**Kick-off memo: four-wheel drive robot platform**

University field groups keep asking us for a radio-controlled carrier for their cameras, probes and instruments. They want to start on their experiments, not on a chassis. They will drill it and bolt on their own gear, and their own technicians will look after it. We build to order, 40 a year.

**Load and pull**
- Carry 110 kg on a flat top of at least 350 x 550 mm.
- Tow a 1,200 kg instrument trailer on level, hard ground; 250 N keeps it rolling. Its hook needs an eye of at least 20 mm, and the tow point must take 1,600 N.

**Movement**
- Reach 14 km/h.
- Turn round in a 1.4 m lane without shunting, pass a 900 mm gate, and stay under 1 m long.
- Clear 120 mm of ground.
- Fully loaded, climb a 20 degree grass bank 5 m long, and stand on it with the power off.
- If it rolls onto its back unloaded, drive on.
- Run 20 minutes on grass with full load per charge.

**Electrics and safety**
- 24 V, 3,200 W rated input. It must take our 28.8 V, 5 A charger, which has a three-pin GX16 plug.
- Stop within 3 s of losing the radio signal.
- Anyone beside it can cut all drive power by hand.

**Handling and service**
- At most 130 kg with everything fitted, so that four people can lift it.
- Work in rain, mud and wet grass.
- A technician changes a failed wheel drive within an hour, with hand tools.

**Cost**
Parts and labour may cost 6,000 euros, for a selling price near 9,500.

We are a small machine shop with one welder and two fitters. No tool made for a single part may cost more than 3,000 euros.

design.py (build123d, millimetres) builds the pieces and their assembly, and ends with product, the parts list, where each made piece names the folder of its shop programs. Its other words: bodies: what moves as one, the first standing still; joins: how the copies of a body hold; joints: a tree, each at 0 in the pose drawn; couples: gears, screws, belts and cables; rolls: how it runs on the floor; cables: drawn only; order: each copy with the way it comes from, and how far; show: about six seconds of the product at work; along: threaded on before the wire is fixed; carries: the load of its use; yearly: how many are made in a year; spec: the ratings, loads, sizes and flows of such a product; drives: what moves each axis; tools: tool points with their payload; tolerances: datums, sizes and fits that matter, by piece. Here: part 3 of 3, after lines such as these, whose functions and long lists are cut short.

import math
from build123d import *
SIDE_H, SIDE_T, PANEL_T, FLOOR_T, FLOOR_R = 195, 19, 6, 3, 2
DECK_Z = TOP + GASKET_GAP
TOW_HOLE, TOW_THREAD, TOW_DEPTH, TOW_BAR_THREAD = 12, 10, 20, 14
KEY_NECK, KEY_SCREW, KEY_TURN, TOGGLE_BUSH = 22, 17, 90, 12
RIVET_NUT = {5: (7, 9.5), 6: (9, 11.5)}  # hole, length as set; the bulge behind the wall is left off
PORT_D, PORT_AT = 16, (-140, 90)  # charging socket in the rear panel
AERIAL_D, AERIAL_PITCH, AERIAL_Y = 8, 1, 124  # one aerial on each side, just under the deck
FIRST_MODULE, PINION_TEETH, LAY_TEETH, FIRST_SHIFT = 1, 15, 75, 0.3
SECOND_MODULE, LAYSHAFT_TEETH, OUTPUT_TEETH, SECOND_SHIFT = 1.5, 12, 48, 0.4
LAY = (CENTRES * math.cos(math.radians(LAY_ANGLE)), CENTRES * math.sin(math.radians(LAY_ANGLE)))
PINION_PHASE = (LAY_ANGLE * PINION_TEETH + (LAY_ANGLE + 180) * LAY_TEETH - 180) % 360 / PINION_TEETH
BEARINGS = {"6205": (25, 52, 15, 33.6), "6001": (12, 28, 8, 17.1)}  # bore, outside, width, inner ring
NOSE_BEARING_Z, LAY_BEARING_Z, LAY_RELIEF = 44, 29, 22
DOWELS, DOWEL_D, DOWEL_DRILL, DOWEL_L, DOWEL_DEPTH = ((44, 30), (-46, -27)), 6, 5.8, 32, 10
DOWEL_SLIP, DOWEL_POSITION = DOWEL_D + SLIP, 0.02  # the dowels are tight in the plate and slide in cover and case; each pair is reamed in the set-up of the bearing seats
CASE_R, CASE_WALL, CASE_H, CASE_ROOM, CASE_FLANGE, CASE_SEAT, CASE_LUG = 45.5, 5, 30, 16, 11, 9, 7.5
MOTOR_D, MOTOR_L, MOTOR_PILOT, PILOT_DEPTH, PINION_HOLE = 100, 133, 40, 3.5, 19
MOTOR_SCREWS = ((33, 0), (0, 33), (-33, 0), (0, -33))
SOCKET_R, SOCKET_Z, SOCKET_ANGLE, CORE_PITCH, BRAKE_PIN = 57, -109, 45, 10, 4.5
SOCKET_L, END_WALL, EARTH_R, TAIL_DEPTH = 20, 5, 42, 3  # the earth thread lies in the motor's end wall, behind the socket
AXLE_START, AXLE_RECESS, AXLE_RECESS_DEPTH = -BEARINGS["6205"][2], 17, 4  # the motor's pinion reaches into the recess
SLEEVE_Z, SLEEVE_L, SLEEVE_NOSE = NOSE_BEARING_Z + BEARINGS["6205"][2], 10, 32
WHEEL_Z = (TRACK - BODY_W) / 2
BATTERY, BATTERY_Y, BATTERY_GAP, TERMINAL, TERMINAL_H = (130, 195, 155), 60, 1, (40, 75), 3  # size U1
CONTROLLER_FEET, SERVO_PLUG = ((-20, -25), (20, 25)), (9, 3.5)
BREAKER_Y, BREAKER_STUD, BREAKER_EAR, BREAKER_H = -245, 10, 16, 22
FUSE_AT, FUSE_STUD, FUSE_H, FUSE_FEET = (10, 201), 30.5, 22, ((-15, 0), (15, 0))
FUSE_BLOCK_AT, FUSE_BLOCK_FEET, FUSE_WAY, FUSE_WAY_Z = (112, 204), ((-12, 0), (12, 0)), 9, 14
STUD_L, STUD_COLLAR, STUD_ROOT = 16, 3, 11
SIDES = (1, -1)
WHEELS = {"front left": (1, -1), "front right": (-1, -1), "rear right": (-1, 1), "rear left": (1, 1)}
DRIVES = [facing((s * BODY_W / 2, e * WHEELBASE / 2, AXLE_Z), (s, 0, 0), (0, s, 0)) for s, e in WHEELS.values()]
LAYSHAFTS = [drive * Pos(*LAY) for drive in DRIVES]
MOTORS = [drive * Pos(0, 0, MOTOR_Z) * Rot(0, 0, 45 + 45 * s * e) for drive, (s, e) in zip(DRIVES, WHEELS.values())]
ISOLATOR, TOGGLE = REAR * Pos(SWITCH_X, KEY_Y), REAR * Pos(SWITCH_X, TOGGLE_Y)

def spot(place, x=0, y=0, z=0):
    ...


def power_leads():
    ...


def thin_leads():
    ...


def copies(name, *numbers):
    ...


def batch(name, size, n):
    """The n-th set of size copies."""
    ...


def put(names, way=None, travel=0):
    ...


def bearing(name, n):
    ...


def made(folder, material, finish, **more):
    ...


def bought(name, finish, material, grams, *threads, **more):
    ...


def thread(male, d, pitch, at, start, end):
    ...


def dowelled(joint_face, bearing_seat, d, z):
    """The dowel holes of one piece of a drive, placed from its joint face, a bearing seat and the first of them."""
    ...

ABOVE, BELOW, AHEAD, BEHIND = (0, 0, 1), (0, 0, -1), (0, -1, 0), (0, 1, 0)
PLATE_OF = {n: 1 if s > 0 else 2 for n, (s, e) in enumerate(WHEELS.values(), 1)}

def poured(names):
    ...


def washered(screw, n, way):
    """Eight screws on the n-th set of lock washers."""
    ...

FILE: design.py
def drive_groups(n):
    """One drive is built and run on the bench; its gear rooms are packed with grease and closed on liquid sealant."""
    s, e = list(WHEELS.values())[n - 1]
    out, inward, keyward = (s, 0, 0), (-s, 0, 0), (0, s, 0)
    pin_way = spot(DRIVES[n - 1] * Rot(0, 0, PINION_PHASE), 1) - spot(DRIVES[n - 1])
    return [{"group": f"layshaft {n}", "steps": [put(f"Layshaft-{n}"), put(f"Lay key-{n}", keyward, 15), put(f"Lay gear-{n}", inward, 35), put(bearing("Lay", 2 * n - 1), inward, 15)]},
            {"group": f"motor unit {n}", "steps": [
                put(f"Gear case-{n}"), put(f"Motor seal-{n}", inward, 15), put([f"Motor stator-{n}", f"Motor rotor-{n}", f"Motor brake-{n}"], inward, 45),
                put(batch("Motor screw", 4, n), out, 50), put(f"Motor pinion-{n}", out, 30), put(f"Pinion pin-{n}", pin_way, 20),
                put(f"Suppressor-{n}", inward, 25), put(f"Suppressor screw-{n}", inward, 30)]},
            {"group": f"axle {n}", "steps": [put(f"Axle-{n}"), put(f"Gear key-{n}", keyward, 15), put(f"Output gear-{n}", inward, 50),
                                             put(bearing("Plate", n), inward, 20), put(bearing("Nose", n), out, 125)]},
            {"group": f"cover {n}", "steps": [put(f"Gear cover-{n}"), put(f"Nose seal-{n}", out, 20)]},
            {"group": f"hub {n}", "steps": [put(f"Hub-{n}"), put(batch("Wheel stud", 4, n), inward, 40)]},
            {"group": f"drive {n}", "steps": [
                put(f"Gear plate-{n}"), put(batch("Dowel", 2, n), out, 35), put(f"@layshaft {n}", inward, 65), put(f"@axle {n}", out, 60),
                put(bearing("Lay", 2 * n), out, 15),  # pressed on while the layshaft's other end stands on an anvil
                put(f"@cover {n}", out, 170), put(batch("Cover screw", 6, n), out, 45), put(f"Seal sleeve-{n}", out, 110),
                put(f"@motor unit {n}", inward, 40), put(batch("Case screw", 4, n), inward, 30), put(batch("Grease plug", 2, n), out, 15),
                put(f"Hub key-{n}", keyward, 15), put(f"@hub {n}", out, 100), put(f"Hub washer-{n}", out, 35), put(f"Hub nut-{n}", out, 35)]},
            put(f"@drive {n}", out, 210),  # its flange is bedded on non-setting sealant
            put(batch("Drive screw", 4, n), out, 25), put(f"Motor plug-{n}", out, 15)]


ORDER = [put("Low rail-1"), put("Tow bar-1", AHEAD, 30), put("Tow bar-2", BEHIND, 30), put("Low rail-2", ABOVE, 30), put(copies("Battery bearer", 1, 2), ABOVE, 40),
         put(copies("Battery stop", 1, 2), ABOVE, 40), put(batch("Post", 4, 1), ABOVE, 40), put(copies("Top rail", 1, 2), ABOVE, 40), put("End rail-1", AHEAD, 30), put("End rail-2", BEHIND, 30),
         put(batch("Rivet nut M5", 14, 1), ABOVE, 20), put(copies("Rivet nut M5", *range(15, 19)), AHEAD, 20), put(copies("Rivet nut M5", 19, 20, 21), BEHIND, 20),
         put(batch("Rivet nut M6", 5, 1), (1, 0, 0), 20), put(batch("Rivet nut M6", 5, 2), (-1, 0, 0), 20),
         put(copies("Cable comb", 1, 2), AHEAD, 20), put(batch("Comb screw", 4, 1), AHEAD, 25), put("Floor-1", BELOW, 20),
         *washered("Floor screw", 1, BELOW)]
for plate, s in enumerate(SIDES, 1):
    ORDER += [{"group": f"side {plate}", "steps": [put(f"Side plate-{plate}"), put(f"Aerial-{plate}", (s, 0, 0), 30), put(batch("Vent filter", 2, plate), (-s, 0, 0), 25)]},
              put(batch("Frame dowel", 2, plate), (s, 0, 0), 15), put(f"@side {plate}", (s, 0, 0), 30), put(batch("Frame screw", 7, plate), (s, 0, 0), 35)]
ORDER += [poured("Floor seal-1"), *[step for n in PLATE_OF for step in drive_groups(n)]]
ORDER += [{"group": "plus bar", "steps": [put("Plus bar-1"), put("Plus bolt-1", BELOW, 20), put("Heavy lug-5", ABOVE, 20), put("Terminal nut-9", ABOVE, 20)]},
          {"group": "power tray", "steps": [
              put("Power tray-1"), put(copies("Lead guide", 1, 2), ABOVE, 70), put(copies("Lead guide", 3, 4), BELOW, 15), put(batch("Guide screw", 4, 1), BELOW, 50), put(batch("Guide screw", 4, 2), ABOVE, 70),
              put(batch("Motor controller", 4, 1) + ["Insulating plate-1"], ABOVE, 70), put(batch("Unit screw", 12, 1), BELOW, 15),
              put(batch("Breaker", 4, 1) + ["Minus bar-1"], ABOVE, 60), put(batch("Breaker screw", 8, 1) + copies("Bar screw", 1, 2), ABOVE, 50), put("@plus bar", ABOVE, 40),
              put(batch("Branch lug", 8, 1) + ["Heavy lug-6"], ABOVE, 45), put("Thin lug-3", ABOVE, 45),
              put(batch("Terminal nut", 8, 1) + batch("Minus bolt", 4, 1) + ["Terminal bolt-5"], ABOVE, 45), put(batch("Signal plug", 4, 1), ABOVE, 30)]},
          {"group": "radio tray", "steps": [
              put("Radio tray-1"), put(batch("Standoff", 4, 1), BELOW, 15), put(["Mixer board-1", "Receiver-1", "Main fuse-1", "Fuse stud-1", "Fuse stud-2", "Fuse block-1"], ABOVE, 45), put(batch("Board screw", 4, 1), ABOVE, 30),
              put(batch("Holder screw", 4, 1), BELOW, 15), put(copies("Stud lug", 1, 2) + copies("Signal plug", 5, 6), ABOVE, 30), put(copies("Stud nut", 1, 2), ABOVE, 25)]},
          put("@power tray", ABOVE, 90), put("@radio tray", ABOVE, 70), *washered("Tray screw", 2, ABOVE),
          {"group": "rear panel", "steps": [
              put("Rear panel-1"), put(["Isolator-1", *copies("Isolator stud", 1, 2)], AHEAD, 40), put(copies("Isolator screw", 1, 2), BEHIND, 25), put("Toggle switch-1", AHEAD, 40), put("Toggle nut-1", BEHIND, 35),
              put("Charging socket-1", BEHIND, 30), put("Port nut-1", AHEAD, 25),
              put(["Stud lug-3", "Angle lug-1"], AHEAD, 25), put("Isolator lug-1", AHEAD, 30), put(copies("Stud nut", 3, 4), AHEAD, 30)]},
          put("@rear panel", BEHIND, 70), put(batch("Rear screw", 5, 1), BEHIND, 25), put("Front panel-1", AHEAD, 20), put(batch("Front screw", 8, 1), AHEAD, 25), poured(batch("Panel seal", 4, 1)),
          {"group": "tow eye", "steps": [put("Tow eye-1"), put("Tow nut-1", AHEAD, 40), put("Tow washer-1", AHEAD, 40)]}, put("@tow eye", BEHIND, 40),
          put(copies("Battery pad", 1, 2), ABOVE, 200), put(copies("Battery", 1, 2), ABOVE, 200),
          {"group": "strap", "steps": [put("Battery strap-1"), put(batch("Strap pad", 3, 1), BELOW, 25)]}, put("@strap", ABOVE, 40), put(batch("Strap screw", 4, 1), ABOVE, 30),
          put(batch("Heavy lug", 3, 1), ABOVE, 35), put("Thin lug-1", ABOVE, 35), put(batch("Terminal bolt", 3, 1), ABOVE, 40), put(batch("Terminal boot", 3, 1), ABOVE, 40),
          put("Heavy lug-4", ABOVE, 35), put("Thin lug-2", ABOVE, 35), put("Terminal bolt-4", ABOVE, 40), put("Terminal boot-4", ABOVE, 40)]  # the minus pole last
for n, (s, e) in enumerate(WHEELS.values(), 1):
    ORDER += [put([f"Rim-{n}", f"Tyre-{n}", f"Valve-{n}"], (s, 0, 0), 120), put(batch("Wheel nut", 4, n), (s, 0, 0), 30)]
ORDER += [{"group": "deck", "steps": [put("Deck-1"), put("Deck gasket-1", BELOW, 10), put(batch("Deck spacer", 10, 1), BELOW, 10)]}, put("@deck", ABOVE, 100), put(batch("Deck screw", 10, 1), ABOVE, 25)]
ORDER += [{**put("Isolator key-1", BEHIND, 30), "turn": {"at": list(ISOLATOR.position), "axis": list(BEHIND), "angle": KEY_TURN}}]

# MIG fillets; beads on faces that meet a plate or a panel are ground flush
JOINS = [[f"{a}-{i}", f"{b}-{j}", "weld"] for a, b in (("Low rail", "Tow bar"), ("Top rail", "End rail"), ("Low rail", "Battery bearer"), ("Battery bearer", "Battery stop")) for i in (1, 2) for j in (1, 2)]
JOINS += [[f"Post-{n}", f"{rail}-{(n + 1) // 2}", "weld"] for n in (1, 2, 3, 4) for rail in ("Low rail", "Top rail")]
JOINS += [[f"Rivet nut M5-{n}", rail, "crimp"] for n, rail in enumerate(6 * ["Top rail-1"] + 6 * ["Top rail-2"] + ["End rail-1", "End rail-2"] + 4 * ["End rail-1"] + 3 * ["End rail-2"], 1)]
JOINS += [[f"Rivet nut M6-{n}", rail, "crimp"] for n, rail in enumerate(3 * ["Top rail-1"] + ["Post-1", "Post-2"] + 3 * ["Top rail-2"] + ["Post-4", "Post-3"], 1)]
JOINS += [[piece, "Deck-1", "glue"] for piece in ["Deck gasket-1", *batch("Deck spacer", 10, 1)]] + [[pad, "Battery strap-1", "glue"] for pad in batch("Strap pad", 3, 1)]
JOINS += [[f"Frame dowel-{n}", f"Tow bar-{bar}", "press"] for n, bar in enumerate((1, 2, 2, 1), 1)]
JOINS += [["Floor seal-1", "Floor-1", "glue"]] + [[f"Panel seal-{n}", panel, "glue"] for n, panel in enumerate(2 * ["Front panel-1"] + 2 * ["Rear panel-1"], 1)]
JOINS += [[f"Vent filter-{n}", f"Side plate-{(n + 1) // 2}", "glue"] for n in (1, 2, 3, 4)] + [[f"Terminal boot-{n}", f"Heavy lug-{n}", "snap"] for n in (1, 2, 3, 4)]
JOINS += [["Receiver-1", "Radio tray-1", "glue"]]  # on double-sided tape
JOINS += [[f"Signal plug-{n}", unit, "press"] for n, unit in enumerate(batch("Motor controller", 4, 1) + 2 * ["Receiver-1"], 1)]
JOINS += [[f"Motor plug-{n}", f"Motor stator-{n}", "press"] for n in PLATE_OF]
JOINS += [[f"Suppressor-{n}", f"Motor stator-{n}", "solder"] for n in PLATE_OF]  # the legs only, with lead-free solder; the screw carries it
JOINS += [[f"{name} stud-{n}", unit, "press"] for name, unit in (("Fuse", "Main fuse-1"), ("Isolator", "Isolator-1")) for n in (1, 2)]
JOINS += [[f"Battery pad-{n}", f"Battery bearer-{n}", "glue"] for n in (1, 2)]
BODIES, COUPLES = {"chassis": [], "key": ["Isolator key-1"]}, []
JOINTS = [{"name": "isolator key", "type": "hinge", "on": "chassis", "moves": "key", "at": list(ISOLATOR.position), "axis": list(BEHIND), "range": [0, KEY_TURN], "holds_by": ["Isolator key-1", "Isolator-1"]}]
for n, name in enumerate(WHEELS, 1):
    pressed = [(f"Standoff-{n}", "Radio tray-1"), (f"Motor seal-{n}", f"Gear case-{n}"), (f"Nose seal-{n}", f"Gear cover-{n}"), (f"Pinion pin-{n}", f"Motor pinion-{n}"), (f"Lay gear-{n}", f"Layshaft-{n}"), (f"Output gear-{n}", f"Axle-{n}"),
               (f"Plate bearing inner ring-{n}", f"Axle-{n}"), (f"Nose bearing inner ring-{n}", f"Axle-{n}"), *[(ring, f"Layshaft-{n}") for ring in batch("Lay bearing inner ring", 2, n)],
               *[(dowel, f"Gear plate-{n}") for dowel in batch("Dowel", 2, n)], *[(stud, f"Hub-{n}") for stud in batch("Wheel stud", 4, n)]]
    JOINS += [[a, b, "press"] for a, b in pressed]
    BODIES[f"{name} wheel"] = [f"{piece}-{n}" for piece in ("Axle", "Output gear", "Gear key", "Plate bearing inner ring", "Nose bearing inner ring", "Seal sleeve", "Hub key", "Hub", "Hub washer", "Hub nut", "Rim", "Valve", "Tyre")]
    BODIES[f"{name} wheel"] += batch("Wheel stud", 4, n) + batch("Wheel nut", 4, n)
    BODIES[f"{name} layshaft"] = [f"Layshaft-{n}", f"Lay gear-{n}", f"Lay key-{n}", *batch("Lay bearing inner ring", 2, n)]
    BODIES[f"{name} rotor"] = [f"Motor rotor-{n}", f"Motor pinion-{n}", f"Pinion pin-{n}"]
    for part, place in (("wheel", DRIVES[n - 1] * Pos(0, 0, WHEEL_Z)), ("layshaft", LAYSHAFTS[n - 1]), ("rotor", MOTORS[n - 1])):
        JOINTS.append({"name": f"{name} {part}", "type": "hinge", "on": "chassis", "moves": f"{name} {part}", "at": list(place.position), "axis": [1, 0, 0]})
    COUPLES += [{"follows": f"{name} layshaft", "drive": f"{name} wheel", "ratio": -OUTPUT_TEETH / LAYSHAFT_TEETH, "between": [f"Layshaft-{n}", f"Output gear-{n}"]},
                {"follows": f"{name} rotor", "drive": f"{name} layshaft", "ratio": -LAY_TEETH / PINION_TEETH, "between": [f"Motor pinion-{n}", f"Lay gear-{n}"]}]

ALLOY, SHEET, FRAME, GEAR, BLACK = "aluminium 6061-T6", "aluminium 5052-H32", "mild steel S235", "case-hardening steel 16MnCr5", "black paint"
MOTOR = "brushed permanent-magnet DC motor 24 V 650 W 4200 rpm, 100 x 133, with spring-applied brake 2.5 N m 24 V 7 W"
SEALANT = "non-setting butyl seam sealant"
WHEEL = "wheel with tubeless lug tyre 16 x 6.50-8, rim 8 x 5.00, four holes on 100"
KEY_SWITCH, FUSE = "battery isolator switch 24 V 250 A with removable key", "ANL fuse 32 V 250 A in its holder"

product = {
    "name": "Super Mega Bot four-wheel-drive robot platform",
    "yearly": 40,
    "pieces": {
        "Deck": made("deck", ALLOY, "aluminium"),
        "Deck gasket": made("deck_gasket", "foam", "black rubber"),
        "Front panel": made("front_panel", ALLOY, "brushed aluminium"),  # both panels are cut from sheet that is bought brushed
        "Rear panel": made("rear_panel", ALLOY, "brushed aluminium"),
        "Floor": made("floor", SHEET, "aluminium"),
        "Side plate": made("side_plate", ALLOY, "polished aluminium"),
        "Top rail": made("top_rail", FRAME, BLACK),
        "End rail": made("end_rail", FRAME, BLACK),
        "Post": made("post", FRAME, BLACK),
        "Low rail": made("low_rail", FRAME, BLACK),
        "Tow bar": made("tow_bar", "structural steel S355", BLACK),
        "Battery bearer": made("battery_bearer", FRAME, BLACK),
        "Battery stop": made("battery_stop", FRAME, BLACK),
        "Gear plate": made("gear_plate", ALLOY, "aluminium"),
        "Gear cover": made("gear_cover", "aluminium A356", "#9c9c96 paint"),
        "Gear case": made("gear_case", "aluminium A356", "#9c9c96 paint"),
        "Motor pinion": made("motor_pinion", GEAR, "steel"),
        "Lay gear": made("lay_gear", GEAR, "steel"),
        "Layshaft": made("layshaft", GEAR, "steel"),
        "Output gear": made("output_gear", GEAR, "steel"),
        "Axle": made("axle", "alloy steel 42CrMo4", "blackened steel"),
        "Seal sleeve": made("seal_sleeve", GEAR, "steel"),
        "Hub": made("hub", "steel C45", "blackened steel"),
        "Battery strap": made("battery_strap", ALLOY, "aluminium"),
        "Battery pad": made("battery_pad", "rubber EPDM", "black rubber"),
        "Strap pad": made("strap_pad", "rubber EPDM", "black rubber"),
        "Power tray": made("power_tray", SHEET, "aluminium"),
        "Radio tray": made("radio_tray", SHEET, "aluminium"),
        "Insulating plate": made("insulating_plate", "phenolic laminate", "#7a4a26 plastic"),
        "Plus bar": made("plus_bar", "copper", "tin"),
        "Minus bar": made("minus_bar", "copper", "tin"),
        "Cable comb": made("cable_comb", "acetal (POM)", "white plastic"),
        "Lead guide": made("lead_guide", "acetal (POM)", "white plastic"),
        "Mixer board": made("mixer_board", "FR4", "green plastic"),
        "Tyre": bought(WHEEL, "black rubber", "rubber NR", 3700),
        "Rim": bought(WHEEL, "white paint", "steel", 2300),
        "Valve": bought(WHEEL, "black rubber", "rubber EPDM", 8),
        "Wheel stud": bought("knurled press-in wheel stud M12 x 34", "zinc steel", "steel", 38, thread(True, 12, 1.75, (0, 0), 9, 34)),
        "Wheel nut": {"bought": "ISO7040 M12"},
        "Hub washer": {"bought": "ISO7089 M20"},
        "Hub nut": {"bought": "ISO10511 M20x1.5"},
        "Motor stator": bought(MOTOR, BLACK, "steel", 2500, *[thread(False, 6, 1, at, 0, -15) for at in MOTOR_SCREWS],
                               thread(False, 4, 0.7, tuple(spot(Rot(0, 0, SOCKET_ANGLE), EARTH_R))[:2], -MOTOR_L, END_WALL - MOTOR_L)),
        "Motor rotor": bought(MOTOR, "steel", "steel", 1700),
        "Motor brake": bought(MOTOR, "zinc steel", "steel", 450),
        "Suppressor": bought("brush noise suppressor 100 V in a tinned case: 47 nF across its two legs and 4.7 nF from each to its foot", "tin", "steel", 14),
        "Motor plug": bought("keyed and latched power plug, two poles of 120 A and two of 5 A", "yellow plastic", "PA6", 9),
        **{f"{name} bearing {ring} ring": {"bought": f"BEARING {size}"} for name, size in (("Nose", 6205), ("Plate", 6205), ("Lay", 6001)) for ring in ("inner", "outer")},
        "Nose seal": bought("radial lip seal DIN 3760 35 x 47 x 7 NBR", "black rubber", "rubber NBR", 9),
        "Motor seal": bought("radial lip seal DIN 3760 12 x 22 x 7 NBR", "black rubber", "rubber NBR", 3),
        "Gear key": bought("parallel key DIN 6885 A 8 x 7 x 25", "steel", "steel", 10),
        "Hub key": bought("parallel key DIN 6885 A 8 x 7 x 45", "steel", "steel", 19),
        "Lay key": bought("parallel key DIN 6885 A 5 x 5 x 16", "steel", "steel", 3),
        "Pinion pin": bought("spring pin ISO 8752 3 x 12", "blackened steel", "spring steel", 0.4),
        "Dowel": {"bought": "ISO2338 6x32"},
        "Frame dowel": {"bought": "ISO2338 6x20"},
        "Floor seal": bought(SEALANT, "grey rubber", "butyl rubber", 4),
        "Panel seal": bought(SEALANT, "grey rubber", "butyl rubber", 1),
        "Vent filter": bought("self-adhesive water-repellent vent mesh 96 x 13, 70 % open", "black plastic", "PET", 0.5),
        "Battery": bought("sealed lead-acid battery 12 V 35 Ah, size U1 with a case 155 high and a pull-up handle", "dark grey plastic", "ABS", 10300,
                          *[thread(False, 6, 1, (TERMINAL[0], s * TERMINAL[1]), BATTERY[2] + TERMINAL_H, BATTERY[2] + TERMINAL_H - 12) for s in SIDES]),
        "Terminal boot": bought("clip-on battery terminal cover for 35 mm2", "black rubber", "TPE", 6),
        "Motor controller": bought("fan-cooled H-bridge motor controller 24 V, 60 A steady, 120 A peak, with current limit, voltage cut-outs, brake output and servo pulse input",
                                   "#26282c plastic", "PA6-GF30", 140, *[thread(False, 4, 0.7, at, 0, 10) for at in CONTROLLER_FEET]),
        "Breaker": bought("thermal circuit breaker 24 V 60 A, reset by hand", "black plastic", "bakelite", 35, *[thread(True, 6, 1, (0, s * BREAKER_STUD), BREAKER_H, BREAKER_H + 11) for s in SIDES]),
        "Main fuse": bought(FUSE, "black plastic", "PA6-GF30", 80, *[thread(False, 4, 0.7, at, 0, 10) for at in FUSE_FEET]),
        "Fuse stud": bought(FUSE, "brass", "brass", 14, thread(True, 8, 1.25, (0, 0), 0, STUD_L)),
        "Fuse block": bought("two-way blade fuse block 32 V with fuses 2 A and 7.5 A", "black plastic", "PA6-GF30", 30, *[thread(False, 4, 0.7, at, 0, 10) for at in FUSE_BLOCK_FEET]),
        "Receiver": bought("diversity radio receiver 2.4 GHz 5 V 0.2 W with fail-safe", "black plastic", "ABS", 12),
        "Aerial": bought("button aerial 2.4 GHz with M8 x 1 stem", "black plastic", "TPE", 10, thread(True, AERIAL_D, AERIAL_PITCH, (0, 0), 0, 1 - SIDE_T)),
        "Charging socket": bought("capped three-pin charging socket GX16 24 V 7 A", "chrome", "brass", 22, thread(True, PORT_D, 1, (0, 0), -1, -17)),
        "Port nut": {"bought": "ISO4035 M16x1"},
        "Signal plug": bought("keyed servo plug 2.54 mm", "black plastic", "PA6", 1),
        "Isolator": bought(KEY_SWITCH, "black plastic", "PA6-GF30", 80, *[thread(False, 5, 0.8, (0, s * KEY_SCREW), 0, -12) for s in SIDES]),
        "Isolator stud": bought(KEY_SWITCH, "copper", "copper", 14, thread(True, 8, 1.25, (0, 0), 0, STUD_L)),
        "Isolator key": bought(KEY_SWITCH, "#d8261c plastic", "PA6-GF30", 8),
        "Toggle switch": bought("toggle switch 24 V 10 A with M12 bush", "chrome", "brass", 22, thread(True, TOGGLE_BUSH, 0.75, (0, 0), 1, PANEL_T + 8)),
        "Toggle nut": {"bought": "ISO4035 M12x0.75"},
        "Heavy lug": bought("crimp ring terminal 35 mm2 M6", "tin", "copper", 12),
        "Stud lug": bought("crimp ring terminal 35 mm2 M8", "tin", "copper", 12),
        "Angle lug": bought("crimp ring terminal 35 mm2 M8, 90 degrees", "tin", "copper", 14),
        "Branch lug": bought("crimp ring terminal 10 mm2 M6", "tin", "copper", 4),
        "Thin lug": bought("crimp ring terminal 0.25 to 1.5 mm2 M6", "tin", "copper", 1),
        "Isolator lug": bought("crimp ring terminal 1.5 mm2 M8", "tin", "copper", 1),
        "Tow eye": bought("forged eye bolt M10 x 40, eye 25, class 8.8", "zinc steel", "steel", 95, thread(True, TOW_THREAD, 1.5, (0, 0), 12, -26)),
        "Tow washer": {"bought": "ISO7089 M10", "finish": "blackened steel"},
        "Tow nut": {"bought": "ISO4032 M10"},
        "Rivet nut M5": bought("rivet nut M5, small countersunk head", "zinc steel", "steel", 2, thread(False, 5, 0.8, (0, 0), 0, -RIVET_NUT[5][1])),
        "Rivet nut M6": bought("rivet nut M6, small countersunk head", "zinc steel", "steel", 4, thread(False, 6, 1, (0, 0), 0, -RIVET_NUT[6][1])),
        "Deck spacer": bought("spacer washer 10 x 5.3 x 2", "stainless steel", "stainless steel 304", 0.9),
        "Lock washer": bought("wedge-locking washer pair DIN 25201 M5, 5.4 x 10.8 x 1.8, zinc flake", "zinc steel", "steel", 1),
        # Machine screws in metal are set with medium thread-locker
        "Front screw": {"bought": "ISO10642 M5x16", "finish": "blackened steel"},
        **{name: {"bought": size, "finish": "zinc steel"} for name, size in {
            "Deck screw": "ISO10642 M5x20", "Frame screw": "ISO4762 M6x25", "Rear screw": "ISO7380 M5x16", "Floor screw": "ISO7380 M5x10", "Cover screw": "ISO4762 M6x35",
            "Case screw": "ISO4762 M6x20", "Motor screw": "ISO4762 M6x20", "Strap screw": "ISO7380 M5x25", "Tray screw": "ISO7380 M5x12", "Unit screw": "ISO7380 M4x12",
            "Breaker screw": "ISO7380 M4x12", "Bar screw": "ISO4762 M4x20", "Terminal bolt": "ISO4017 M6x12", "Plus bolt": "ISO4017 M6x16", "Minus bolt": "ISO4017 M6x10",
            "Terminal nut": "ISO7040 M6", "Stud nut": "ISO7040 M8", "Standoff": "STANDOFF M3x8", "Board screw": "ISO7045 M3x6", "Isolator screw": "ISO7380 M5x16", "Guide screw": "ISO7380 M4x12",
            "Comb screw": "TAPPING 4.2x16", "Drive screw": "ISO7380 M8x20", "Grease plug": "ISO7380 M6x10", "Holder screw": "ISO7380 M4x10", "Suppressor screw": "ISO7380 M4x10"}.items()},
    },
    "bodies": BODIES,
    "joins": JOINS,
    "joints": JOINTS,
    "couples": COUPLES,
    # 1.48 N m at 33 A and 4.45 N m at 95 A, through 20:1 at 90 %; 4200 rpm gives 210 rpm and 16 km/h
    # The brakes hold 50 N m a wheel: 215 kg stay on 27 degrees, and stop from 16 km/h in about 2 m
    "drives": [{"joint": f"{name} wheel", "by": [f"Motor stator-{n}", f"Motor rotor-{n}"], "rated": 26, "peak": 80, "speed": 1260, "brake": True} for n, name in enumerate(WHEELS, 1)],
    "rolls": {"along": [0, -1, 0], "wheels": [[f"{name} wheel", f"Tyre-{n}"] for n, name in enumerate(WHEELS, 1)]},
    "tools": [{"on": "Deck-1", "at": [0, 0, DECK_Z + PANEL_T], "payload_kg": 110}],
    "carries": [{"on": ["Deck-1"], "newtons": 1080}],
    # Drive rail, 24 V, 132 A rated and 380 A peak: two 12 V blocks in series, 250 A fuse, key isolator (the stop: it cuts all drives and drops the brakes), plus bar, on 35 mm2; return by the minus bar.
    # Each motor, 33 A rated and 95 A peak: 60 A breaker, its own controller, keyed plug, on 10 mm2 pairs; a suppressor at its socket keeps the brushes' noise off them.
    # Each controller measures its motor's current and is set to 95 A for 10 s, then back to 33 A until the winding has cooled, and to 50 A in braking, which charges the batteries.
    # It cuts back under 21 V to spare the batteries. Under 20 V, over 31 V (key, fuse or breaker opened under way) or without pulses it opens its bridge and drops the brake.
    # Each brake, 24 V 0.3 A: its controller's brake output, two-core lead, the motor's plug. It is fed only while the wheel is to turn.
    # The controllers feed their own fans, which stir the air in the box; the heat leaves through the aluminium plates.
    # Control rail, 24 V 2 A: isolator, fuse block, mixer board, with the toggle in its plus and a suppressor diode at its converter, on 0.34 mm2; return to the battery's minus.
    # Logic rail, 5 V 1 A, made on the board: mixer chip and receiver. Two leads feed it and bring back throttle and steering; four three-core leads take pulses to the controllers.
    # Charging, 28.8 V 5 A: socket, fuse block, battery plus ahead of the isolator; return by the minus bar. The charger's plug ties the third pin to minus, which holds the mixer chip in reset.
    # A coaxial lead joins each aerial to the receiver, which listens to the stronger.
    # The leads to the board end in keyed plugs (supply JST VH, inhibit Molex KK, the others JST XH) and are tied in bundles; plugs and ties are left off
    "cables": power_leads() + thin_leads(),
    "order": ORDER,
    "tolerances": {"Gear plate": dowelled((0, 70, 0), (0, 0, AXLE_START / 2), DOWEL_D, -DOWEL_DEPTH / 2),
                   "Gear cover": dowelled((0, 50, 0), (0, 0, (NOSE_BEARING_Z + SLEEVE_Z) / 2), DOWEL_SLIP, DOWEL_DEPTH / 2),
                   "Gear case": dowelled((0, CASE_WALL / 2 - CASE_R, 0), (*LAY, -CASE_ROOM - BEARINGS["6001"][2] / 2), DOWEL_SLIP, -DOWEL_DEPTH / 2)},
    "show": [{"move": {"roll": 1000}, "seconds": 2.4}, {"move": {"roll": -400}, "seconds": 2.6}, {"move": {"roll": 0}, "seconds": 1}],
    "spec": {"grams": 105000, "size": [812, 848, 410], "volts": 24, "watts": 3200,
             "loads": [{"on": "Tow eye-1", "newtons": 1600, "way": [0, 1, 0]}, *[{"joint": f"{name} wheel", "newton_metres": 80} for name in WHEELS]]},
}
